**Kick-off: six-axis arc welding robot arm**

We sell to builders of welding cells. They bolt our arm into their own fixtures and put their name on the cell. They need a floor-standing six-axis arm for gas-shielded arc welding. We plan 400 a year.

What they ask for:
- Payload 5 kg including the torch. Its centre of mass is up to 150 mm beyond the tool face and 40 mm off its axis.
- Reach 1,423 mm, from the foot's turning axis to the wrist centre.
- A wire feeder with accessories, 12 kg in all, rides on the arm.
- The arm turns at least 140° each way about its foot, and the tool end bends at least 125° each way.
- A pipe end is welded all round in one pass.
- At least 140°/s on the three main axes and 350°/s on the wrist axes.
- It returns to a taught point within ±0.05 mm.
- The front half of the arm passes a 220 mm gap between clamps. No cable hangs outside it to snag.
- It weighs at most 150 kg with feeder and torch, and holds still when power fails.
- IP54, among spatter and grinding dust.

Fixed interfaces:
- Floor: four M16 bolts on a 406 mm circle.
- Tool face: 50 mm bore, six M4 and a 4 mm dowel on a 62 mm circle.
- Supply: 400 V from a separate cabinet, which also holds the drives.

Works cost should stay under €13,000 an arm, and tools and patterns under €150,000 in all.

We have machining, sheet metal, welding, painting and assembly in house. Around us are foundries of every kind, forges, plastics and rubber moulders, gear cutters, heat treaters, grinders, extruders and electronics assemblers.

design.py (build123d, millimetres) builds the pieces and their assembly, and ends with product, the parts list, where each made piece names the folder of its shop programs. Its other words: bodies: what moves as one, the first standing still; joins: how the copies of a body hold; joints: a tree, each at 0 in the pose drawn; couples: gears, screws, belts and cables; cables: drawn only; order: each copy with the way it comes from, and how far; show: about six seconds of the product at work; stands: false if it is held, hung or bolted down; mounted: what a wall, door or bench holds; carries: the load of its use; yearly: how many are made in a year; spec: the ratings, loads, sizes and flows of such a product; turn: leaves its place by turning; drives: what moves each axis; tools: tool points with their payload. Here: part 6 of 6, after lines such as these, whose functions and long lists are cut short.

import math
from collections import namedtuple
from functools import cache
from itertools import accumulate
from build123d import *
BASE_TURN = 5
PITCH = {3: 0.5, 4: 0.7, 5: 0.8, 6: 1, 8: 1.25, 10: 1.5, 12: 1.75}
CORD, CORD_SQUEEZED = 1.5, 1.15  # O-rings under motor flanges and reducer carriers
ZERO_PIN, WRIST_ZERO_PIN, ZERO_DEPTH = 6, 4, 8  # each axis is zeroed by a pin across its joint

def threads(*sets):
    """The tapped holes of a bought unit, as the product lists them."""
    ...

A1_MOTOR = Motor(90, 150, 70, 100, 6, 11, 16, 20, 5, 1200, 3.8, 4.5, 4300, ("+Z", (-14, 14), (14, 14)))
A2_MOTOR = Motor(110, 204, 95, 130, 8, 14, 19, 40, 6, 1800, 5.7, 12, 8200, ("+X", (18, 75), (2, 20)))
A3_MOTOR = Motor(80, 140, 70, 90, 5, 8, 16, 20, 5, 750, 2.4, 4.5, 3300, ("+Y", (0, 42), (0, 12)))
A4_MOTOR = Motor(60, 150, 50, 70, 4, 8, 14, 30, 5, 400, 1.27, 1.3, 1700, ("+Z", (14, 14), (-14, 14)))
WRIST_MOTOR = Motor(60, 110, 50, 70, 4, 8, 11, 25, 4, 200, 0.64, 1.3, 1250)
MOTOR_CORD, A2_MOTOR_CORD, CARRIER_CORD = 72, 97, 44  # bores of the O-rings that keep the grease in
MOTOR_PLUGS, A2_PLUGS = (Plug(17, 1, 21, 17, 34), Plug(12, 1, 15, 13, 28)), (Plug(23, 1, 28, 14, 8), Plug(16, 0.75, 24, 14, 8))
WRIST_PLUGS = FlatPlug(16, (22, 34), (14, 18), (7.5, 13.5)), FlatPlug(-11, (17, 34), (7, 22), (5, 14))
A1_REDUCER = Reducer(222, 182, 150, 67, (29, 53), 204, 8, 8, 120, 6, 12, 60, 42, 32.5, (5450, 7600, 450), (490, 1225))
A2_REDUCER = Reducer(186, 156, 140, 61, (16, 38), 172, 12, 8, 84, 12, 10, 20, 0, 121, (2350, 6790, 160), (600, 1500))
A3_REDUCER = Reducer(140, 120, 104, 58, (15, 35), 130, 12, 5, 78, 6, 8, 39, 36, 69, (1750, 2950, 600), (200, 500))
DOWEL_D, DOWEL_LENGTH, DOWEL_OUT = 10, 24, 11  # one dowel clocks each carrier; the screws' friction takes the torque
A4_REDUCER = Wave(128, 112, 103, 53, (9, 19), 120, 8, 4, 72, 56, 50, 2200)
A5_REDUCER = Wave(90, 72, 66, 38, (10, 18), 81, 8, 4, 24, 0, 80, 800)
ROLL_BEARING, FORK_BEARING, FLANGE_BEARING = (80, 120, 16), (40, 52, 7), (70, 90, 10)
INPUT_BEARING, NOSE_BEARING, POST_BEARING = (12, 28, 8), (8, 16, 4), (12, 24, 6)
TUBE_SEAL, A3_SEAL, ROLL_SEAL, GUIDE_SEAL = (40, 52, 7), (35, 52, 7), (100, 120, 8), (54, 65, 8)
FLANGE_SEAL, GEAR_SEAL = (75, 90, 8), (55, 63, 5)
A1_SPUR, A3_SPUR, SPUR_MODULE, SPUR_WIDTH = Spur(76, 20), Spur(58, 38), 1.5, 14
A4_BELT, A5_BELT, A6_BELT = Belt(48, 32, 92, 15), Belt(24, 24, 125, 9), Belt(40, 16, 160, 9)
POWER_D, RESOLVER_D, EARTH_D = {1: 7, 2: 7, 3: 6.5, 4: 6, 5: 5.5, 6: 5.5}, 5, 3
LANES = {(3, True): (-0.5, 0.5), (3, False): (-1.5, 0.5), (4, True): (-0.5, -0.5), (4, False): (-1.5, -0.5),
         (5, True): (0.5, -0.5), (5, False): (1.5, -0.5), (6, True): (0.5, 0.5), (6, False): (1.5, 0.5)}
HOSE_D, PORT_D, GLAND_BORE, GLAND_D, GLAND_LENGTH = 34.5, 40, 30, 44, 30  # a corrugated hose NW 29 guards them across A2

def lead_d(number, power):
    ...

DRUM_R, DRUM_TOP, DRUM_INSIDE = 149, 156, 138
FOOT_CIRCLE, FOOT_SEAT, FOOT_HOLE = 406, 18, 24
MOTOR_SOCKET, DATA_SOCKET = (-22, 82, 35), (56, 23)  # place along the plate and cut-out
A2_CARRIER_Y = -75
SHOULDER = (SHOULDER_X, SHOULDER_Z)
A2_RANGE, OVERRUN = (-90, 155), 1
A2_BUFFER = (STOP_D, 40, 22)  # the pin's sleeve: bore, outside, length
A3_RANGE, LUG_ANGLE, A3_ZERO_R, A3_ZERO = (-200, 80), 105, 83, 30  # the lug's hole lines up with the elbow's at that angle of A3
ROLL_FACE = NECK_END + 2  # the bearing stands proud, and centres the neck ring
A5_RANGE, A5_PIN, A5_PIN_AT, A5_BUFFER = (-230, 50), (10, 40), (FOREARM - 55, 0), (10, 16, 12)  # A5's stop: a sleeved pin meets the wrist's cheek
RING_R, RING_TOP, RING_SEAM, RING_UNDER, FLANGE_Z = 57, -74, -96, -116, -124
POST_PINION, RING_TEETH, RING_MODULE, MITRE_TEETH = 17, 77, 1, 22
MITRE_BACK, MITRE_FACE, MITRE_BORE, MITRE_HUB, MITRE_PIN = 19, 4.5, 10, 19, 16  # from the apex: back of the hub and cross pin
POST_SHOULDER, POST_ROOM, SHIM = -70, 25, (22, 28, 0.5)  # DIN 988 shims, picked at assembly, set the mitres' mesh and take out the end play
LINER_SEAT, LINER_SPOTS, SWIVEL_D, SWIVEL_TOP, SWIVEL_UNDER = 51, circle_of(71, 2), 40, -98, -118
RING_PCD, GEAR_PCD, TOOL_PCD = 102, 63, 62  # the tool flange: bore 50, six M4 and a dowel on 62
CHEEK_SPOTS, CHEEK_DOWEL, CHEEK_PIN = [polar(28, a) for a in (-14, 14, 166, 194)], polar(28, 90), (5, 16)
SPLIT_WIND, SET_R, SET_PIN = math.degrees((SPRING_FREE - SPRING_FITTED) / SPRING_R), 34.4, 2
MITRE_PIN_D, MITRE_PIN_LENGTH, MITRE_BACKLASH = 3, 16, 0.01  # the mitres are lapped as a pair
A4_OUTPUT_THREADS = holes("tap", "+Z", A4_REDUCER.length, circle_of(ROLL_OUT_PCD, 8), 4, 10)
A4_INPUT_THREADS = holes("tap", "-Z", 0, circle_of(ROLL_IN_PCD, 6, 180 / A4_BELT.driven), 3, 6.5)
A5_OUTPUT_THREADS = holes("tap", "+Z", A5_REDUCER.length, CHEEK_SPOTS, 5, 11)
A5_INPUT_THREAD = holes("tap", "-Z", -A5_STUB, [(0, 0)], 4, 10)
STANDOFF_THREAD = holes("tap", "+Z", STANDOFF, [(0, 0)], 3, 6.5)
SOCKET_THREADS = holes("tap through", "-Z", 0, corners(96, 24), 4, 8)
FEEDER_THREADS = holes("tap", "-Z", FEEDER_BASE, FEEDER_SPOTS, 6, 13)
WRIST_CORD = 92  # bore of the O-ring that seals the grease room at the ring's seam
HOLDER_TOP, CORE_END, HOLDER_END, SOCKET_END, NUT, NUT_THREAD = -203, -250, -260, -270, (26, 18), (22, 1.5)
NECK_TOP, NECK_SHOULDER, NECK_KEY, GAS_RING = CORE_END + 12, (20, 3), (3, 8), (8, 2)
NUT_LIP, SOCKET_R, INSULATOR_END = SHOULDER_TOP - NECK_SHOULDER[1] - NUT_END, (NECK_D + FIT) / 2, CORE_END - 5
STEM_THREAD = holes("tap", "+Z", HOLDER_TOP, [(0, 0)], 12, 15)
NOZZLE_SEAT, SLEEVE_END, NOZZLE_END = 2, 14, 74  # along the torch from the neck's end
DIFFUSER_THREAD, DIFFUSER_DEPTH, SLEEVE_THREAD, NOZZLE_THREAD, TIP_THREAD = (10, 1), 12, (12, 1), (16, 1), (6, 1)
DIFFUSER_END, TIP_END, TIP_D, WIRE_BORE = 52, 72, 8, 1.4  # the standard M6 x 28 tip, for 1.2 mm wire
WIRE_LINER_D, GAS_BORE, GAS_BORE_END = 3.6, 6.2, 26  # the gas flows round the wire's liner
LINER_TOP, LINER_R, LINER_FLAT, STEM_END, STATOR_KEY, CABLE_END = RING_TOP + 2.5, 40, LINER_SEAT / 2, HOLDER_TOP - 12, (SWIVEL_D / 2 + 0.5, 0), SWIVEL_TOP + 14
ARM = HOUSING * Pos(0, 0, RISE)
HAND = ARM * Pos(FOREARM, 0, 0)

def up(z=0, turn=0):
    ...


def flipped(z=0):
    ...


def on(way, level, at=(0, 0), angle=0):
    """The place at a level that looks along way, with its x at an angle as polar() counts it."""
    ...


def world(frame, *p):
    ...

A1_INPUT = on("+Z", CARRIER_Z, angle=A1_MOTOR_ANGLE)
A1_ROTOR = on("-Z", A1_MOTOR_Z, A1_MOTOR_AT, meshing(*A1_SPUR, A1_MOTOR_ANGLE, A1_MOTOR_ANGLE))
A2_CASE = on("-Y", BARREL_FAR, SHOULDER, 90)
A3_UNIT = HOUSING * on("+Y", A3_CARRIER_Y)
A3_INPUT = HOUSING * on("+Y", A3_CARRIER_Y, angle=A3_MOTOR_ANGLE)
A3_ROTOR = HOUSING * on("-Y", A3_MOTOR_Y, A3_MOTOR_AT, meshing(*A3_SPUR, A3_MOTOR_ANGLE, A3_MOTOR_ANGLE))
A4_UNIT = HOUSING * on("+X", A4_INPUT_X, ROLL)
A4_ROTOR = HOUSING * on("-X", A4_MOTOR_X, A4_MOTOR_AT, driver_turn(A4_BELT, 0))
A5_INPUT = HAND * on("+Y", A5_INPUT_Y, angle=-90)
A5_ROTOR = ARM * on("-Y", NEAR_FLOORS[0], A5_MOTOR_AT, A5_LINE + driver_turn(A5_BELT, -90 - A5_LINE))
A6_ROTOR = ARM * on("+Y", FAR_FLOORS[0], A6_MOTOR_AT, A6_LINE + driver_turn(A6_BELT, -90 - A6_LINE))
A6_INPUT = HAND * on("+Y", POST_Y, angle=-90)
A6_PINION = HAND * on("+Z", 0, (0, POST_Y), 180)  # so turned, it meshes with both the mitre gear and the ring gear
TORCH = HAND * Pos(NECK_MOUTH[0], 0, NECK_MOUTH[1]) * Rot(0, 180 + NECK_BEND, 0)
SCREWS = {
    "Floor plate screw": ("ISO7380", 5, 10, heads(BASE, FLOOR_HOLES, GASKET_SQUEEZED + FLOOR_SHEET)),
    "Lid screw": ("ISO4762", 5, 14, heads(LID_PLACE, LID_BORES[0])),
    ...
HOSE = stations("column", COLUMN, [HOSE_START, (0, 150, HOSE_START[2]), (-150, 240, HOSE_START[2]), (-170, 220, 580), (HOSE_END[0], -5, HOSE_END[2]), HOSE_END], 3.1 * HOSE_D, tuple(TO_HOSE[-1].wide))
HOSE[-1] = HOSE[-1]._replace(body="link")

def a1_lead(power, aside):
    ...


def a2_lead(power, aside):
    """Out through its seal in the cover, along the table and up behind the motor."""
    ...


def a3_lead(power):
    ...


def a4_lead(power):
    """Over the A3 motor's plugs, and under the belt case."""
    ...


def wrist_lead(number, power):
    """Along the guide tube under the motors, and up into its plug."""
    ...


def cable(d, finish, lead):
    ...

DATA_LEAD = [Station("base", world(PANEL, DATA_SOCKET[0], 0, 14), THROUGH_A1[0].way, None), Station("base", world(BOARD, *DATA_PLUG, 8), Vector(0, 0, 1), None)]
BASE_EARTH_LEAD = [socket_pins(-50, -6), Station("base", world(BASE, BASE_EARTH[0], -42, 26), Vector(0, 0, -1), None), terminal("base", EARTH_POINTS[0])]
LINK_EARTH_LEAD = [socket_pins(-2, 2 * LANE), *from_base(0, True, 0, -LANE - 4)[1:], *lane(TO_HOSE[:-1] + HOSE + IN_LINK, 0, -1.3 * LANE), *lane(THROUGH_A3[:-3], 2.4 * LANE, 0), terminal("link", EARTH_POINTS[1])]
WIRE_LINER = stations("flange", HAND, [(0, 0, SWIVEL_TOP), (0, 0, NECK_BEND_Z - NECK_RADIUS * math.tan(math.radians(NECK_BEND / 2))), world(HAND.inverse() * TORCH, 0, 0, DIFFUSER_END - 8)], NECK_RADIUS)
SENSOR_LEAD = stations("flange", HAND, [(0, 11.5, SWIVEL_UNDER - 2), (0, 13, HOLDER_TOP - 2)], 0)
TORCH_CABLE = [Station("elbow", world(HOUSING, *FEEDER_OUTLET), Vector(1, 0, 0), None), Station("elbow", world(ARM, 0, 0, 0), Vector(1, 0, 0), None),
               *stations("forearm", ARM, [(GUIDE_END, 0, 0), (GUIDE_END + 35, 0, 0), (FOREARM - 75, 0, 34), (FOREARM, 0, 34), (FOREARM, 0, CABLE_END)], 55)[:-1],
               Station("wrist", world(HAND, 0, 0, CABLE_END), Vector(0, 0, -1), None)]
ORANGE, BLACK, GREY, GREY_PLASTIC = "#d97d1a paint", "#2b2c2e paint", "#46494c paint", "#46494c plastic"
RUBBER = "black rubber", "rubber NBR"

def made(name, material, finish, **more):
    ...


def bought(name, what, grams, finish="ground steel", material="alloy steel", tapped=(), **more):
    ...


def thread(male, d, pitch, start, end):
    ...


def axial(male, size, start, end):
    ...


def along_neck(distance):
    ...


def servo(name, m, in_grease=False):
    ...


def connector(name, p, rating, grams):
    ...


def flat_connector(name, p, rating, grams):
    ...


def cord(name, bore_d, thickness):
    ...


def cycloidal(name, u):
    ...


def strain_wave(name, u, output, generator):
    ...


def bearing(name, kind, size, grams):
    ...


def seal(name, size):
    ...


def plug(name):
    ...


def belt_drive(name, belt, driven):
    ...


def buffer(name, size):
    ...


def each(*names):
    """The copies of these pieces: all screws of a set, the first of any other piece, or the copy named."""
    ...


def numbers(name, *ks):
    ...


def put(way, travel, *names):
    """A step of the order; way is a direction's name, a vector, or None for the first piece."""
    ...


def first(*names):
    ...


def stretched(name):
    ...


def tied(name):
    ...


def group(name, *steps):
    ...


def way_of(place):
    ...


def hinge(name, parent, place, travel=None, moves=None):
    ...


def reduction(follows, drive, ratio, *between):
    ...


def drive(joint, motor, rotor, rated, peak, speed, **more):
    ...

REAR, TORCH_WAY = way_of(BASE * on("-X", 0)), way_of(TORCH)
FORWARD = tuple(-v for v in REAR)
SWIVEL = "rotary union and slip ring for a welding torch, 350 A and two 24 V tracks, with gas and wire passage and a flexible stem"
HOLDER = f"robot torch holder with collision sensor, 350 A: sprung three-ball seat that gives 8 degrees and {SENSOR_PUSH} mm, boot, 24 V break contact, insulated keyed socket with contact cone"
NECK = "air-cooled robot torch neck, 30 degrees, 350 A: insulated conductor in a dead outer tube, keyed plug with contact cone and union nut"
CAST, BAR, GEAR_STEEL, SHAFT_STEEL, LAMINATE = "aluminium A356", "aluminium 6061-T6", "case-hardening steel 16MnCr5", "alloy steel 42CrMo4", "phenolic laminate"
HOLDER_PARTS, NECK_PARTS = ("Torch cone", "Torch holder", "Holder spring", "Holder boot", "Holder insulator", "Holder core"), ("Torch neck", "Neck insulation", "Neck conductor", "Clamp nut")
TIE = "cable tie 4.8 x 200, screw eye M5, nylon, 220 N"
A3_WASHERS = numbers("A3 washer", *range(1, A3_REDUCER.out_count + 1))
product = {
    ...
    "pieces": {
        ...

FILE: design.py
        **made("Tube collar", "acetal (POM)", "black plastic"), **made("Motor plate", "mild steel S235", "zinc steel"), **made("Fork flange", BAR, ORANGE),
        **made("Post cap", BAR, ORANGE), **made("Input shaft", SHAFT_STEEL, "blackened steel"), **made("Pinion shaft", GEAR_STEEL, "ground steel"),
        **made("Bearing spacer", "steel C45", "blackened steel"), **made("Ring gear", GEAR_STEEL, "ground steel"), **made("Tool flange", SHAFT_STEEL, "blackened steel"),
        **made("Wrist ring", BAR, ORANGE), **made("Wrist liner", LAMINATE, ORANGE), **made("Torch mount", BAR, GREY),
        **made("Roll sleeve", "bearing steel 100Cr6", "ground steel"), **made("Split gear", GEAR_STEEL, "ground steel"), **made("Gear spring", "spring steel", "steel"),
        **bought("Torch cone", HOLDER, 480, GREY, "aluminium"), **bought("Torch holder", HOLDER, 79, BLACK, "aluminium", threads=[axial(True, NUT_THREAD, HOLDER_END, SOCKET_END)]),
        **bought("Holder spring", HOLDER, 14, "steel", "spring steel"), **bought("Holder boot", HOLDER, 4, *RUBBER), **bought("Holder insulator", HOLDER, 9, "black plastic", "PPS-GF40"), **bought("Holder core", HOLDER, 65, "brass", "brass", [STEM_THREAD]),
        **bought("Torch neck", NECK, 45, GREY, "stainless steel"), **bought("Neck insulation", NECK, 12, "white plastic", "ceramic"),
        **bought("Neck conductor", NECK, 120, "copper", "copper", threads=[thread(False, *DIFFUSER_THREAD, along_neck(0), along_neck(-DIFFUSER_DEPTH))]),
        **bought("Clamp nut", NECK, 16, "aluminium", "aluminium", threads=[axial(False, NUT_THREAD, NUT[1], NUT_LIP)]),
        **bought("Gas diffuser", "gas diffuser and tip holder M10 x 1 to M6, 8 across flats", 29, "brass", "brass",
                 threads=[axial(True, DIFFUSER_THREAD, -10, -2), axial(True, SLEEVE_THREAD, SLEEVE_END, 0), axial(False, TIP_THREAD, DIFFUSER_END, DIFFUSER_END - 10)]),
        **bought("Nozzle insulator", "threaded nozzle insulator M12 x 1 to M16 x 1, glass-bonded mica, 600 C", 4, "white plastic", "ceramic",
                 threads=[axial(False, SLEEVE_THREAD, 0, SLEEVE_END), axial(True, NOZZLE_THREAD, SLEEVE_END, NOZZLE_SEAT)]),
        **bought("Contact tip", "contact tip M6 x 28 for 1.2 mm wire, CuCrZr", 8, "copper", "copper", threads=[axial(True, TIP_THREAD, DIFFUSER_END - 8, DIFFUSER_END - 2)]),
        **bought("Gas nozzle", "screw-on gas nozzle M16 x 1, 72 long, bore 15", 62, "copper", "copper", threads=[axial(False, NOZZLE_THREAD, NOZZLE_SEAT, SLEEVE_END + 2)]),
        **servo("A1", A1_MOTOR, in_grease=True), **servo("A2", A2_MOTOR, in_grease=True), **servo("A3", A3_MOTOR, in_grease=True), **servo("A4", A4_MOTOR), **servo("Wrist", WRIST_MOTOR),
        **cycloidal("A1", A1_REDUCER), **cycloidal("A2", A2_REDUCER), **cycloidal("A3", A3_REDUCER),
        **strain_wave("A4", A4_REDUCER, A4_OUTPUT_THREADS, A4_INPUT_THREADS), **strain_wave("A5", A5_REDUCER, A5_OUTPUT_THREADS, A5_INPUT_THREAD),
        **belt_drive("A4", A4_BELT, False), **belt_drive("A5", A5_BELT, True), **belt_drive("A6", A6_BELT, True),
        **bearing("Roll", "crossed roller bearing", ROLL_BEARING, 610), **bearing("Fork", "sealed thin section ball bearing", FORK_BEARING, 32),
        **bearing("Flange", "four-point thin section ball bearing", FLANGE_BEARING, 135), **bearing("Input", "sealed ball bearing 6001,", INPUT_BEARING, 22), **bearing("Post", "ball bearing 6901,", POST_BEARING, 11),
        **bearing("Nose", "open ball bearing ISO 618/8,", NOSE_BEARING, 3),
        **seal("Tube", TUBE_SEAL), **seal("Roll", ROLL_SEAL), **seal("Flange", FLANGE_SEAL), **seal("Guide", GUIDE_SEAL), **seal("A3", A3_SEAL), **seal("Gear", GEAR_SEAL),
        **bought("Mitre gear", f"mitre bevel gear, module 1, {MITRE_TEETH} teeth, bore {MITRE_BORE}, case-hardened, ground and lapped as a pair", 16),
        **bought("Shim", "shim ring {} x {} x {}, steel, DIN 988".format(*SHIM), 0.9, material="steel"), **bought("Snap ring", "flat snap ring for a 55 shaft, 2.3 x 1.5", 4.6, "blackened steel", "spring steel", flexible=True),
        **bought("Key", "parallel key DIN 6885 A 4x4x8", 1, material="steel C45"), **bought("Circlip", "bore circlip DIN 472 28 x 1.2, groove 29.4 x 1.3", 1.8, "blackened steel", "spring steel", flexible=True),
        **bought("Pinion washer", "large washer ISO 7093 M6", 2.8, "zinc steel", "steel"), **bought("A3 washer", "hard washer ISO 7089 M8, 300 HV", 1.8, "blackened steel"),
        **bought("Swivel stator", SWIVEL, 90, "brass", "brass"), **bought("Swivel rotor", SWIVEL, 220, "brass", "brass", threads=[axial(True, (STEM_THREAD.size, PITCH[STEM_THREAD.size]), HOLDER_TOP, STEM_END)]),
        **buffer("A2 buffer", A2_BUFFER), **buffer("A5 buffer", A5_BUFFER), **bought("Zero plug", f"push-in sealing plug with head for a {WRIST_ZERO_PIN} mm hole, NBR", 0.3, *RUBBER),
        **bought("Hose gland", "split flanged cable gland for corrugated hose NW 29, with gasket and strain relief, IP66", 42, "black plastic", "PA6"),
        **connector("Motor plug", MOTOR_PLUGS[0], "three phases, earth and brake, 630 V 14 A", 32), **connector("Resolver plug", MOTOR_PLUGS[1], "8 poles, 30 V, screened", 16),
        **connector("A2 power plug", A2_PLUGS[0], "three phases, earth and brake, 630 V 28 A", 36), **connector("A2 resolver plug", A2_PLUGS[1], "8 poles, 60 V, screened", 28),
        **flat_connector("Wrist motor plug", WRIST_PLUGS[0], "three phases, earth and brake, 400 V 5 A", 13), **flat_connector("Wrist resolver plug", WRIST_PLUGS[1], "8 poles, 50 V, screened", 10),
        **bought("Base tie", TIE, 1.5, "black plastic", "PA6", flexible=True), **bought("Elbow tie", TIE, 1.5, "black plastic", "PA6", flexible=True),
        **bought("Earth terminal", "bare crimp ring terminal M5, 2.5 mm2", 0.8, "tin", "copper"), **bought("Earth washer", "serrated lock washer M5", 0.3, "zinc steel", "spring steel"),
        **bought("Insulating bush", "insulating shoulder washer M6, 6.5 long, collar 19", 0.8, "white plastic", "PA6"),
        **cord("Carrier O-ring", CARRIER_CORD, CORD), **cord("Motor O-ring", MOTOR_CORD, CORD), **cord("A2 motor O-ring", A2_MOTOR_CORD, CORD), **cord("Wrist O-ring", WRIST_CORD, CORD), **cord("Gas O-ring", *GAS_RING),
        "Standoff": {"bought": "hexagon standoff M3 x 10, male and female", "material": "brass", "finish": "brass", "grams": 2, "threads": [*threads(STANDOFF_THREAD), axial(True, (3, 0.5), 0, -5)]},
        **bought("Motor socket", "power inlet from the controller: rectangular bulkhead connector, 40 poles and earth, 400 V 16 A, keyed", 260, "grey paint", "aluminium", [SOCKET_THREADS]),
        **bought("Data socket", "24 V DC supply inlet and data connector, circular M23, 12 poles, keyed", 45, "nickel", "brass", threads=[axial(True, (DATA_SOCKET[1] - 1, 1.5), 0, -14)]),
        **bought("Socket nut", "panel nut M22 x 1.5", 8, "nickel", "brass", threads=[axial(False, (DATA_SOCKET[1] - 1, 1.5), 0, 4)]),
        **bought("Wire feeder", "wire feeder for 0.8 to 1.2 mm wire, 42 V 90 W, with gas valve", 3800, "#eeece4 paint", "aluminium", [FEEDER_THREADS]),
        "Carrier dowel": {"bought": f"ISO2338 {DOWEL_D}x{DOWEL_LENGTH}"}, "Cheek dowel": {"bought": "ISO2338 {}x{}".format(*CHEEK_PIN)}, "Tool dowel": {"bought": "ISO2338 4x10"},
        "A5 stop pin": {"bought": "ISO2338 {}x{}".format(*A5_PIN)},
        **bought("Mitre pin", f"slotted spring pin ISO 8752 {MITRE_PIN_D} x {MITRE_PIN_LENGTH}, heavy duty, 6.32 kN", 0.5, "blackened steel", "spring steel", flexible=True),
        **{name: {"bought": f"{standard} M{d}x{length}", "finish": "blackened steel"} for name, (standard, d, length, _) in SCREWS.items() if standard != "DIN906"},
        **plug("Grease plug"), **plug("Deck plug"), **plug("Table plug"), **plug("Wrist grease plug"),
    },
    "bodies": {
        "base": each("Base"),
        "column": each("Column", "Table plug", "Column cover", "Column cover screw", "Wing screw", "Hatch", "Hatch gasket", "Hatch screw", "Hose gland-1", *numbers("Gland screw", 1, 2), "A2 lead seal",
                       "A1 reducer case", "A1 O-ring", "A1 case screw", "Tube seal", "A1 motor", "Motor O-ring-1", "A1 motor screw", "Motor plug-1", "Resolver plug-1",
                       *numbers("Grease plug", 1, 2, 3, 4), "A2 reducer case", "A2 O-ring", "A2 case screw", "A2 motor", "A2 motor O-ring", "A2 motor screw", "A2 power plug", "A2 resolver plug"),
        "A1 input": each("A1 reducer input", "Input wheel", "A1 wheel screw"),
        "A1 rotor": each("A1 rotor", "Motor pinion", "Pinion washer-1", "Pinion screw-1"),
        "A2 rotor": each("A2 rotor", "A2 reducer input"),
        "link": each("Link arm", "A2 carrier", "Washer ring", "A2 carrier screw", "A3 carrier", *A3_WASHERS, "A3 carrier screw", *numbers("Carrier dowel", 2, 3), "Carrier O-ring-2", "A3 cable tube", "Elbow seal", "Shoulder cap", "Elbow cap", "Cap gasket", "Cap screw",
                     "Hose gland-2", *numbers("Gland screw", 3, 4), "Earth washer-2", "Earth terminal-2", "Earth screw-2", "Stop pin", "A2 buffer"),

        "elbow": each("Elbow housing", "A3 reducer case", "A3 O-ring", "A3 case screw", "A3 stop block", "A3 stop screw", *numbers("A3 buffer", 1, 2), "A3 seal", "A3 motor", "Motor O-ring-2", "A3 motor screw",
                      "Grease plug-5", "Grease plug-6", "Elbow tie", "Tie screw-2", "Window seal", "Coil liner", *numbers("Motor plug", 2, 3), *numbers("Resolver plug", 2, 3),
                      "A4 reducer case", "A4 case screw", "A4 motor", "A4 motor screw", "Roll motor plate", "A4 plate screw", "A4 belt", "Roll bearing outer", "Neck ring", "Neck ring screw", "Roll seal",
                      "Belt cover", "Belt gasket", "Belt cover screw", "Guide seal", "Feeder bracket", "Bracket screw", "Feeder pad", *numbers("Insulating bush", 1, 2, 3, 4), "Wire feeder", "Feeder screw"),
        "A3 input": each("A3 reducer input", "A3 wheel", "A3 wheel screw"),
        "A3 rotor": each("A3 rotor", "A3 pinion", "Pinion washer-2", "Pinion screw-2"),
        "A4 input": each("A4 wave generator", "Roll pulley", "Roll pulley screw"),
        "A4 rotor": each("A4 rotor", "A4 motor pulley", "A4 pulley screw"),
        "forearm": each("Forearm", "Forearm screw", "Roll sleeve", "A4 reducer output", "Roll shaft", "Roll shaft screw", "Roll bearing inner", *numbers("Lead bush", 1, 2), "Guide tube", "Mouth seal", "Tube collar", "Collar screw",
                        "Near cover", "Near cover screw", "Far cover", "Far cover screw", *numbers("Side gasket", 1, 2), "Motor plate-1", "Motor plate-2", "Motor plate screw", "Wrist motor-1", "Wrist motor-2", "Wrist motor screw",
                        *numbers("Wrist motor plug", 1, 2), *numbers("Wrist resolver plug", 1, 2), "Plug screw", "A5 belt", "A6 belt", "A5 reducer case", "A5 case screw", "A5 stop pin", "A5 buffer", "Fork flange", "Fork flange screw", "Zero plug", "Fork bearing outer"),
        "A5 input": each("A5 wave generator", "A5 pulley", "Pulley screw-2"),
        "A5 rotor": each("Wrist rotor-1", "A5 motor pulley", "Pulley screw-1"),
        "wrist": each("Wrist body", "A5 reducer output", "Cheek screw", "Cheek dowel", "Fork bearing inner", "Post cap", "Input bearing outer", "Nose bearing outer", "Shim-1", "Shim-2", "Circlip", "Post bearing outer-1", "Post bearing outer-2",
                      "Flange bearing outer", "Wrist ring", "Wrist O-ring", "Wrist ring screw", "Flange seal", "Gear seal", "Wrist grease plug", "Wrist liner", "Liner screw", "Swivel stator"),
        "A6 rotor": each("Wrist rotor-2", "A6 motor pulley", "Pulley screw-3"),
        "A6 input": each("Input shaft", "Key", "A6 pulley", "Pulley screw-4", "Input bearing inner", "Nose bearing inner", "Mitre gear-1", "Mitre pin-1"),
        "A6 pinion": each("Pinion shaft", "Bearing spacer", "Post bearing inner-1", "Post bearing inner-2", "Mitre gear-2", "Mitre pin-2"),
        "flange": each("Tool flange", "Ring gear", "Ring gear screw", "Split gear", *numbers("Gear spring", 1, 2, 3, 4), "Snap ring", "Flange bearing inner", "Tool dowel-1", "Tool dowel-2", "Swivel rotor",
                       "Torch mount", "Torch mount screw", *HOLDER_PARTS, "Torch cone screw", "Gas O-ring", *NECK_PARTS, "Gas diffuser", "Contact tip", "Nozzle insulator", "Gas nozzle"),
    },
    "joins": [*[[*each(a, b), "press"] for a, b in [
        *[(f"Foot bush-{k}", "Base") for k in (1, 2, 3, 4)], ("Cable tube", "Base"), ("Tube liner", "Cable tube"), ("A3 cable tube", "Link arm"), ("Tube seal", "Column"), ("A3 seal", "Elbow housing"),
        ("Window seal", "Elbow housing"), ("Elbow seal", "A3 cable tube"), ("A2 lead seal", "Column cover"), ("Lead bush-1", "Roll shaft"), ("Lead bush-2", "Roll shaft"),
        ("Roll seal", "Neck ring"), ("Roll sleeve", "Forearm"), ("Guide seal", "Belt cover"), ("Flange seal", "Wrist ring"), ("Gear seal", "Wrist body"), ("Post cap", "Wrist body"),
        ("Roll bearing inner", "Roll shaft"), ("Fork bearing outer", "Fork flange"), ("Fork bearing inner", "Wrist body"), ("Nose bearing outer", "Wrist body"), ("Input bearing inner", "Input shaft"),
        ("Flange bearing inner", "Tool flange"), ("Tool dowel-1", "Tool flange"), ("Tool dowel-2", "Torch mount"), ("Cheek dowel", "Wrist body"), ("Mitre pin-1", "Input shaft"), ("Mitre pin-2", "Pinion shaft"),
        ("A5 stop pin", "Forearm"), ("Zero plug", "Forearm"), *[(f"Carrier dowel-{k}", f"A{k} carrier") for k in (1, 2, 3)],
        *[(f"Post bearing outer-{k}", "Wrist body") for k in (1, 2)], *[(f"Post bearing inner-{k}", "Pinion shaft") for k in (1, 2)]]],
        [*each("Circlip", "Wrist body"), "snap"], [*each("Snap ring", "Ring gear"), "snap"],
        # retaining compound on steel, contact adhesive on rubber, tape behind the coil's liner
        *[[*each(a, b), "glue"] for a, b in [
            ("Guide tube", "Roll shaft"), ("Stop pin", "Link arm"), ("Nose bearing inner", "Input shaft"), ("A2 buffer", "Stop pin"), ("A5 buffer", "A5 stop pin"),
            ("Coil liner", "Elbow housing"), ("Side gasket-1", "Near cover"), ("Side gasket-2", "Far cover"), *[(f"{axis} buffer-{k}", on_piece) for axis, on_piece in (("A1", "Base"), ("A3", "A3 stop block")) for k in (1, 2)]]]],
    # A1, A2, A3 and A5 meet a buffered stop 1 to 2 degrees beyond each end. With this torch fitted, A3 is limited to 55 while A2 is at 0.
    "joints": [
        hinge("A1", "base", up(DRUM_TOP), [BASE_TURN - 155, BASE_TURN + 155], "column"),
        hinge("A2", "column", on("+Y", A2_CARRIER_Y, SHOULDER), list(A2_RANGE), "link"),
        hinge("A3", "link", A3_UNIT, list(A3_RANGE), "elbow"),
        hinge("A4", "elbow", ARM * on("+X", ROLL_FACE), [-165, 165], "forearm"),
        hinge("A5", "forearm", HAND * on("+Y", 0), list(A5_RANGE), "wrist"),
        hinge("A6", "wrist", HAND * up(FLANGE_Z), None, "flange"),
        hinge("A1 input", "column", A1_INPUT), hinge("A1 rotor", "column", A1_ROTOR * flipped()), hinge("A2 rotor", "column", A2_CASE * flipped()),
        hinge("A3 input", "elbow", A3_INPUT), hinge("A3 rotor", "elbow", A3_ROTOR * flipped()), hinge("A4 input", "elbow", A4_UNIT), hinge("A4 rotor", "elbow", A4_ROTOR * flipped()),
        hinge("A5 input", "forearm", A5_INPUT), hinge("A5 rotor", "forearm", A5_ROTOR * flipped()),
        hinge("A6 pinion", "wrist", A6_PINION), hinge("A6 input", "wrist", A6_INPUT), hinge("A6 rotor", "forearm", A6_ROTOR),
    ],
    "couples": [
        reduction("A1 input", "A1", -A1_REDUCER.ratio, "A1 reducer input", "A1 carrier"),
        {"follows": "A1 rotor", "drive": "A1 input", "ratio": -A1_SPUR.wheel / A1_SPUR.pinion, "between": each("Motor pinion", "Input wheel")},
        reduction("A2 rotor", "A2", A2_REDUCER.ratio, "A2 reducer input", "A2 carrier"),
        reduction("A3 input", "A3", -A3_REDUCER.ratio, "A3 reducer input", "A3 carrier"),
        {"follows": "A3 rotor", "drive": "A3 input", "ratio": -A3_SPUR.wheel / A3_SPUR.pinion, "between": each("A3 pinion", "A3 wheel")},
        reduction("A4 input", "A4", -A4_REDUCER.ratio, "A4 wave generator", "A4 reducer output"),
        {"follows": "A4 rotor", "drive": "A4 input", "between": each("A4 motor pulley", "Roll pulley"), "belt": "A4 belt-1"},
        reduction("A5 input", "A5", -A5_REDUCER.ratio, "A5 wave generator", "A5 reducer output"),
        {"follows": "A5 rotor", "drive": "A5 input", "between": each("A5 motor pulley", "A5 pulley"), "belt": "A5 belt-1"},
        {"follows": "A6 pinion", "drive": "A6", "ratio": -RING_TEETH / POST_PINION, "between": each("Pinion shaft", "Ring gear")},
        {"follows": "A6 input", "drive": "A6 pinion", "ratio": 1, "between": each("Mitre gear-1", "Mitre gear-2")},
        # Bending A5 also carries the A6 input round against its belt; the controller takes that out
        {"follows": "A6 rotor", "drive": "A6 input", "between": each("A6 motor pulley", "A6 pulley"), "belt": "A6 belt-1"},
    ],
    "drives": [
        drive("A1", "A1 motor", "A1 rotor", 375, 1000, 156), drive("A2", "A2 motor", "A2 rotor", 550, 1250, 156), drive("A3", "A3 motor", "A3 rotor", 185, 400, 227),
        drive("A4", "A4 motor", "A4 rotor", 40, 80, 390), drive("A5", "Wrist motor-1", "Wrist rotor-1", 24, 51, 390), drive("A6", "Wrist motor-2", "Wrist rotor-2", 6, 15, 858, **{"with": "A5"}),
    ],
    "tools": [{"on": "Tool flange-1", "at": list(world(HAND, 0, 0, FLANGE_Z)), "payload_kg": 5}],
    # Supplies, all from the controller's cabinet, whose two-channel stop circuit cuts the drives and the brakes' 24 V:
    #   six drives, 400 V three-phase, by the motor socket: A1 10 A peak and A2 14 A on 1.5 mm2, A3 7 A on 1 mm2, A4 4 A, A5 and A6 2 A on 0.5 mm2
    #   brakes, 24 V, 3 A in all, by the motor socket: a pair in each motor's power lead
    #   resolver board, 24 V, 0.5 A, and its RS-485 line, by the data socket and J7; it makes 5 V and 3.3 V for itself
    #   resolvers (10 kHz, 6.4 V rms, 30 mA) and winding sensors: one screened lead each, from J1 to J6; each axis has its own power stage and converter inputs
    #   earth, by the motor socket: a core in each motor's power lead, and a lead each to base and link arm, which carry no motor
    # The leads are robot cable for torsion of 360 degrees a metre: finely stranded ETFE cores (1.5 mm2 is 2.0 across, 0.5 mm2 1.3, a signal core 0.9) and a spiral screen under a thin PUR jacket.
    # They go in as one tested set, greased where they twist. Every seal is slit, and their crimped contacts click into the plugs once they have passed their last way.
    # Welding current, gas and the feeder's 42 V come from the welding source to the feeder's own terminals. The torch cable carries current,
    # gas and wire on to the swivel; from there a steel liner leads the wire to the tip, and the gas flows round it. The collision sensor's
    # contact lies in the controller's 24 V stop loop, by the feeder's terminals, a pair in the torch cable and the swivel's tracks.
    "cables": [
        *[cable(lead_d(1, power), "black rubber", a1_lead(power, aside)) for power, aside in ((True, -3.6), (False, -10))],
        *[cable(lead_d(2, power), "black rubber", a2_lead(power, aside)) for power, aside in ((True, 3.6), (False, 10))],
        *[cable(lead_d(n, power), "black rubber", a3_lead(power) if n == 3 else a4_lead(power) if n == 4 else wrist_lead(n, power)) for n, power in LANES],
        cable(HOSE_D, "black plastic", HOSE), cable(2.5, "black rubber", SENSOR_LEAD),
        cable(5, "black rubber", DATA_LEAD), cable(EARTH_D, "green plastic", BASE_EARTH_LEAD), cable(EARTH_D, "green plastic", LINK_EARTH_LEAD),
        cable(14, "black rubber", TORCH_CABLE), cable(WIRE_LINER_D, "steel", WIRE_LINER),
    ],
    "order": [
        first("Base"), put("+Z", 40, *numbers("Foot bush", 1, 2, 3, 4)), put("-Z", 160, "Cable tube"), put("+Z", 130, "Tube liner"), put("+Z", 30, "Deck plug"), put("+Z", 110, "Carrier O-ring-1"), put("+Z", 70, *numbers("A1 buffer", 1, 2)),
        put("+Z", 20, "Earth washer-1"), put("+Z", 20, "Earth terminal-1"), put("+Z", 20, "Earth screw-1"), tied("Base tie"), put("+Z", 20, "Tie screw-1"),
        group("A1 reducer", first("A1 carrier", "A1 reducer case", "A1 reducer input"), stretched("A1 O-ring"), put("-Z", 20, "Carrier dowel-1"), put("+Z", 30, "Input wheel"), put("+Z", 30, "A1 wheel screw")),
        group("column", first("Column"), put("-Z", 50, "Tube seal"), put("-Z", 50, "@A1 reducer"), put("-Z", 70, "A1 case screw"), put("+Z", 50, "Grease plug-1", "Grease plug-2"), put("+Z", 20, "Table plug"), put("+Z", 50, "Motor O-ring-1")),
        put("+Z", 130, "@column"), put("-Z", 80, "A1 carrier screw"),
        {"put": each("Column cover"), "path": [[0, 0, 10], [-25, 0, 0], [0, 0, 130]]}, put("+Z", 30, "Column cover screw"), {"put": each("Wing screw"), "path": [[0, 0, -60], [0, -90, 0]]},
        group("A1 motor", first("A1 motor", "A1 rotor"), put("-Z", 30, "Motor pinion"), put("-Z", 20, "Pinion washer-1"), put("-Z", 30, "Pinion screw-1")),
        put("+Z", 200, "@A1 motor"), put("+Z", 180, "A1 motor screw"), {"put": each("Motor plug-1", "Resolver plug-1"), "path": [[0, 0, -14], [55, 0, 0], [0, 0, 110]]},
        put("+Y", 20, "A2 lead seal"), put("+Y", 20, "Hose gland-1"), put("+Y", 40, *numbers("Gland screw", 1, 2)), put("+Z", 10, "Hatch gasket"), put("+Z", 10, "Hatch"), put("+Z", 20, "Hatch screw"),
        group("A2 reducer", first("A2 carrier", "A2 reducer case", "A2 reducer input"), stretched("A2 O-ring"), put("-Y", 20, "Carrier dowel-2")),
        put("-Y", 80, "@A2 reducer"), put("-Y", 70, "A2 case screw"), put("+Y", 20, "A2 motor O-ring"), put("+Y", 60, "A2 motor", "A2 rotor"), put("+Y", 220, "A2 motor screw"), put("+Y", 30, "Grease plug-3", "Grease plug-4"),
        put("+Z", 25, "A2 power plug", "A2 resolver plug"),
        group("link", first("Link arm"), put("-Y", 210, "A3 cable tube"), put("+Y", 110, "Carrier O-ring-2"), put("+Y", 20, "Hose gland-2"), put("+Y", 40, *numbers("Gland screw", 3, 4)),
              put("+Y", 50, "Stop pin"), put("+Y", 40, "A2 buffer"), put("-Y", 40, "Earth washer-2"), put("-Y", 40, "Earth terminal-2"), put("-Y", 50, "Earth screw-2")),
        put("-Y", 160, "@link"), put("-Y", 100, "Washer ring"), put("-Y", 120, "A2 carrier screw"), put("-Y", 90, "Shoulder cap"), put("-Y", 90, "Cap screw-1"),
        group("A3 reducer", first("A3 carrier", "A3 reducer case", "A3 reducer input"), stretched("A3 O-ring"), put("-Y", 20, "Carrier dowel-3"), put("+Y", 30, "A3 wheel"), put("+Y", 30, "A3 wheel screw")),
        group("A3 stop", first("A3 stop block"), put("-Y", 30, *numbers("A3 buffer", 1, 2))),
        group("A3 motor", first("A3 motor", "A3 rotor"), put("-Y", 30, "A3 pinion"), put("-Y", 20, "Pinion washer-2"), put("-Y", 30, "Pinion screw-2")),
        group("roll drive", first("A4 reducer case", "A4 reducer output", "A4 wave generator"), put("+X", 20, "Roll shaft"), put("+X", 130, "Roll shaft screw"), put("-X", 20, "Roll pulley"), put("-X", 40, "Roll pulley screw")),
        group("A4 motor", first("A4 motor", "A4 rotor"), put("-X", 40, "Roll motor plate"), put("+X", 170, "A4 motor screw"), put("-X", 40, "A4 motor pulley"), put("-X", 25, "A4 pulley screw")),
        group("neck ring", first("Neck ring"), put("+X", 20, "Roll seal")),
        group("elbow", first("Elbow housing"), put("-Y", 110, "A3 seal"), put("-Y", 110, "@A3 reducer"), put("-Y", 80, "A3 case screw"), put("-Y", 40, "@A3 stop"), put("-Y", 70, "A3 stop screw"), put("+Y", 30, "Grease plug-5", "Grease plug-6"),
              {"put": each("Window seal"), "path": [[0, 0, -26], [-3, 0, -8], [0, 70, 0]]}, put("+Y", 80, "Motor O-ring-2"), put("+Y", 110, "@A3 motor"), put("+Y", 170, "A3 motor screw"),
              stretched("Coil liner"), put("-X", 210, "@roll drive"), put("+X", 30, "Roll bearing outer", "Roll bearing inner"), put("+X", 20, "@neck ring"), put("+X", 40, "Neck ring screw"), put("-X", 70, "A4 case screw"),
              put("+X", 60, "@A4 motor"), stretched("A4 belt"), {"put": each("A4 plate screw"), "path": [[25, 0, 0], [0, 90, 0]]}),
        put("+Y", 130, "@elbow"), put("-Y", 100, *A3_WASHERS), put("-Y", 120, "A3 carrier screw"), put("-Y", 70, "Cap gasket"), put("-Y", 70, "Elbow cap"), put("-Y", 70, *numbers("Cap screw", 2, 3, 4)),
        put("+Y", 20, "Elbow seal"), tied("Elbow tie"), put("+Y", 20, "Tie screw-2"), put("-X", 20, *numbers("Motor plug", 2, 3), *numbers("Resolver plug", 2, 3)),
        put("+X", 40, *numbers("Lead bush", 1, 2)), group("forearm", first("Forearm"), put("-X", 30, "Roll sleeve")), put("+X", 40, "@forearm"), put("+X", 520, "Forearm screw"),
        group("guide tube", first("Guide tube"), put("+X", 30, "Tube collar"), put("-Z", 25, "Collar screw"), put("-X", 460, "Mouth seal")), put("+X", 720, "@guide tube"),
        group("belt cover", first("Belt cover"), put("-X", 15, "Guide seal"), put("+X", 10, "Belt gasket")), put("-X", 20, "@belt cover"), put("-X", 25, "Belt cover screw"),
        group("pinion shaft", first("Pinion shaft"), put("+Z", 70, "Post bearing outer-1", "Post bearing inner-1"), put("+Z", 70, "Bearing spacer"), put("+Z", 30, "Post bearing outer-2", "Post bearing inner-2"),
              put("+Z", 20, "Mitre gear-2"), put(way_of(A6_PINION * on("+Y", 0)), 30, "Mitre pin-2")),
        group("flange", first("Wrist ring"), put("-Z", 20, "Flange seal"), put("+Z", 20, "Flange bearing outer", "Flange bearing inner"), put("-Z", 40, "Tool flange"), put("+Z", 20, "Ring gear"),
              put("+Z", 25, "Ring gear screw"), put("+Z", 15, *numbers("Gear spring", 1, 2, 3, 4)),
              {**put("+Z", 15, "Split gear"), "turn": {"at": list(HAND.position), "axis": [0, 0, 1], "angle": SPLIT_WIND}},  # wound, and pinned until its pinion is in mesh
              put("+Z", 15, "Snap ring"), put("+Z", 25, "Wrist O-ring"), put("-Z", 20, "Tool dowel-1")),
        group("wrist", first("Wrist body"), put("+Y", 60, "Nose bearing outer", "Nose bearing inner"), put("-Z", 30, "Gear seal"), put("+Z", 130, "@pinion shaft"), put("-Z", 30, "@flange"), put("-Z", 50, "Wrist ring screw"),
              put("+Z", 20, "Post cap"), put("-X", 15, "Wrist grease plug-1"), put("+Z", 15, "Wrist grease plug-2")),
        {"put": ["@wrist"], "path": [[0, -8.3, 0], [0, 0, -140]]},
        put("-Y", 60, "Cheek dowel"),  # pressed in through the near prong's bore, against an anvil that enters by the far one
        put("-Y", 80, "A5 reducer case", "A5 reducer output", "A5 wave generator"), put("-Y", 50, "A5 case screw"), put("+Y", 150, "Cheek screw"), put("+Z", 160, "Wrist liner"), put("+Z", 20, "Liner screw"),
        put("-Y", 70, "A5 stop pin"), {"put": each("A5 buffer"), "path": [[0, 20, 0], [0, 0, 90]]},
        group("fork flange", first("Fork flange"), put("-Y", 20, "Fork bearing outer", "Fork bearing inner")), put("+Y", 30, "@fork flange"), put("+Y", 30, "Fork flange screw"), put("+Y", 25, "Zero plug"),
        group("input shaft", first("Input shaft"), put("-Y", 50, "Input bearing outer", "Input bearing inner"), put("-Y", 45, "Shim-1"), put("-Y", 45, "Mitre gear-1"), put("+X", 30, "Mitre pin-1"), put("-Z", 15, "Key")),
        put("+Y", 65, "@input shaft"), put("+Y", 30, "Shim-2"), put("+Y", 30, "Circlip"), put("+Y", 30, "A6 pulley"), put("+Y", 25, "Pulley screw-4"), put("-Y", 30, "A5 pulley"), put("-Y", 25, "Pulley screw-2"),
        # Two slack screws hold each wrist motor while it is plugged in and gets its belt and pulley; all four are tightened with the belt in tension
        group("A5 motor", first("Wrist motor-1", "Wrist rotor-1"), put("-Y", 40, "Motor plate-1"), put("+Y", 130, *numbers("Wrist motor screw", 1, 2, 3, 4))),
        group("A6 motor", first("Wrist motor-2", "Wrist rotor-2"), put("+Y", 40, "Motor plate-2"), put("-Y", 130, *numbers("Wrist motor screw", 5, 6, 7, 8))),
        put("-Y", 160, "@A5 motor"), put("-Y", 50, *numbers("Motor plate screw", 1, 4)), put("+Y", 160, "@A6 motor"), put("+Y", 50, *numbers("Motor plate screw", 5, 8)),
        put("+Y", 60, "Wrist motor plug-1", "Wrist resolver plug-1"), put("+Y", 60, *numbers("Plug screw", 1, 2, 3, 4)),
        put("-Y", 60, "Wrist motor plug-2", "Wrist resolver plug-2"), put("-Y", 60, *numbers("Plug screw", 5, 6, 7, 8)),
        put("-Y", 30, "A5 belt"), put("-Y", 40, "A5 motor pulley"), put("-Y", 25, "Pulley screw-1"), put("-Y", 50, *numbers("Motor plate screw", 2, 3)),
        put("+Y", 30, "A6 belt"), put("+Y", 40, "A6 motor pulley"), put("+Y", 25, "Pulley screw-3"), put("+Y", 50, *numbers("Motor plate screw", 6, 7)),
        group("near cover", first("Near cover"), put("+Y", 10, "Side gasket-1")), put("-Y", 25, "@near cover"), put("-Y", 30, "Near cover screw"),
        group("far cover", first("Far cover"), put("-Y", 10, "Side gasket-2")), put("+Y", 25, "@far cover"), put("+Y", 30, "Far cover screw"),
        group("connector plate", first("Connector plate"), put(REAR, 30, "Motor socket"), put(FORWARD, 30, "Socket screw"), put(REAR, 30, "Data socket"), put(FORWARD, 25, "Socket nut")),
        put(REAR, 20, "Plate gasket"), put(REAR, 40, "@connector plate"), put(REAR, 25, "Connector plate screw"), put("-Z", 20, "Floor gasket"), put("-Z", 20, "Floor plate"), put("-Z", 25, "Floor plate screw"),
        group("lid", first("Box lid"), put("-Z", 20, *numbers("Standoff", 1, 2, 3, 4)), put("-Z", 20, "Resolver board"), put("-Z", 20, "Board screw"), put("-Z", 30, "Lid gasket")),
        {"put": ["@lid"], "path": [[0, 0, 20], [120 * v for v in REAR]]}, put("+Z", 20, "Lid screw"),
        put("+Z", 15, "Feeder bracket"), put("+Z", 25, "Bracket screw"), put("+Z", 20, "Feeder pad"), put("+Z", 20, "Wire feeder"), put("-Z", 15, *numbers("Insulating bush", 1, 2, 3, 4)), put("-Z", 30, "Feeder screw"),
        group("torch mount", first("Torch mount"), put("-Z", 15, "Tool dowel-2")), put("-Z", 20, "@torch mount"), put("-Z", 80, "Torch mount screw"),
        group("torch body", first(*HOLDER_PARTS), put("+Z", 60, "Swivel stator", "Swivel rotor"), put("-Z", 45, "Gas O-ring")), put("-Z", 115, "@torch body"), put("-Z", 70, "Torch cone screw"),
        group("torch neck", first(*NECK_PARTS), put(TORCH_WAY, 20, "Gas diffuser"), put(TORCH_WAY, 20, "Contact tip"), put(TORCH_WAY, 80, "Nozzle insulator"), put(TORCH_WAY, 85, "Gas nozzle")),
        put("-Z", 40, "@torch neck"),
    ],
    "show": [
        {"move": {"A1": -45, "A2": 20, "A3": 5, "A4": 0, "A5": -25, "A6": -60}, "seconds": 1.2},
        {"move": {"A1": -45, "A2": 42, "A3": 8, "A4": 25, "A5": -50, "A6": -100}, "seconds": 0.8},
        {"move": {"A1": 35, "A2": 42, "A3": 8, "A4": -25, "A5": -50, "A6": 100}, "seconds": 2.4, "steady": True},
        {"move": {"A1": 115, "A2": -15, "A3": -20, "A4": -90, "A5": -100, "A6": 180}, "seconds": 1.2},
        {"move": {"A1": 0, "A2": 0, "A3": 0, "A4": 0, "A5": 0, "A6": 0}, "seconds": 1.4},
    ],
    "carries": [{"on": each("Tool flange"), "newtons": 50}, {"on": each("Elbow housing"), "newtons": 120}],  # payload and supplementary load
    "stands": False,
    "mounted": ["Base-1"],
    "spec": {"grams": 132000, "volts": 400, "watts": 4550, "ip": 54, "mates": [["Base-1", f"PCD {FOOT_CIRCLE}"], ["Tool flange-1", f"PCD {TOOL_PCD}"]],
             "flows": [{"of": "argon", "bar": 0.5, "in": list(world(HAND, (GAS_BORE + WIRE_LINER_D) / 4, 0, SWIVEL_TOP - 4)), "out": list(world(TORCH, 5.5, 0, NOZZLE_END - 4)), "bore": 2}]},
}
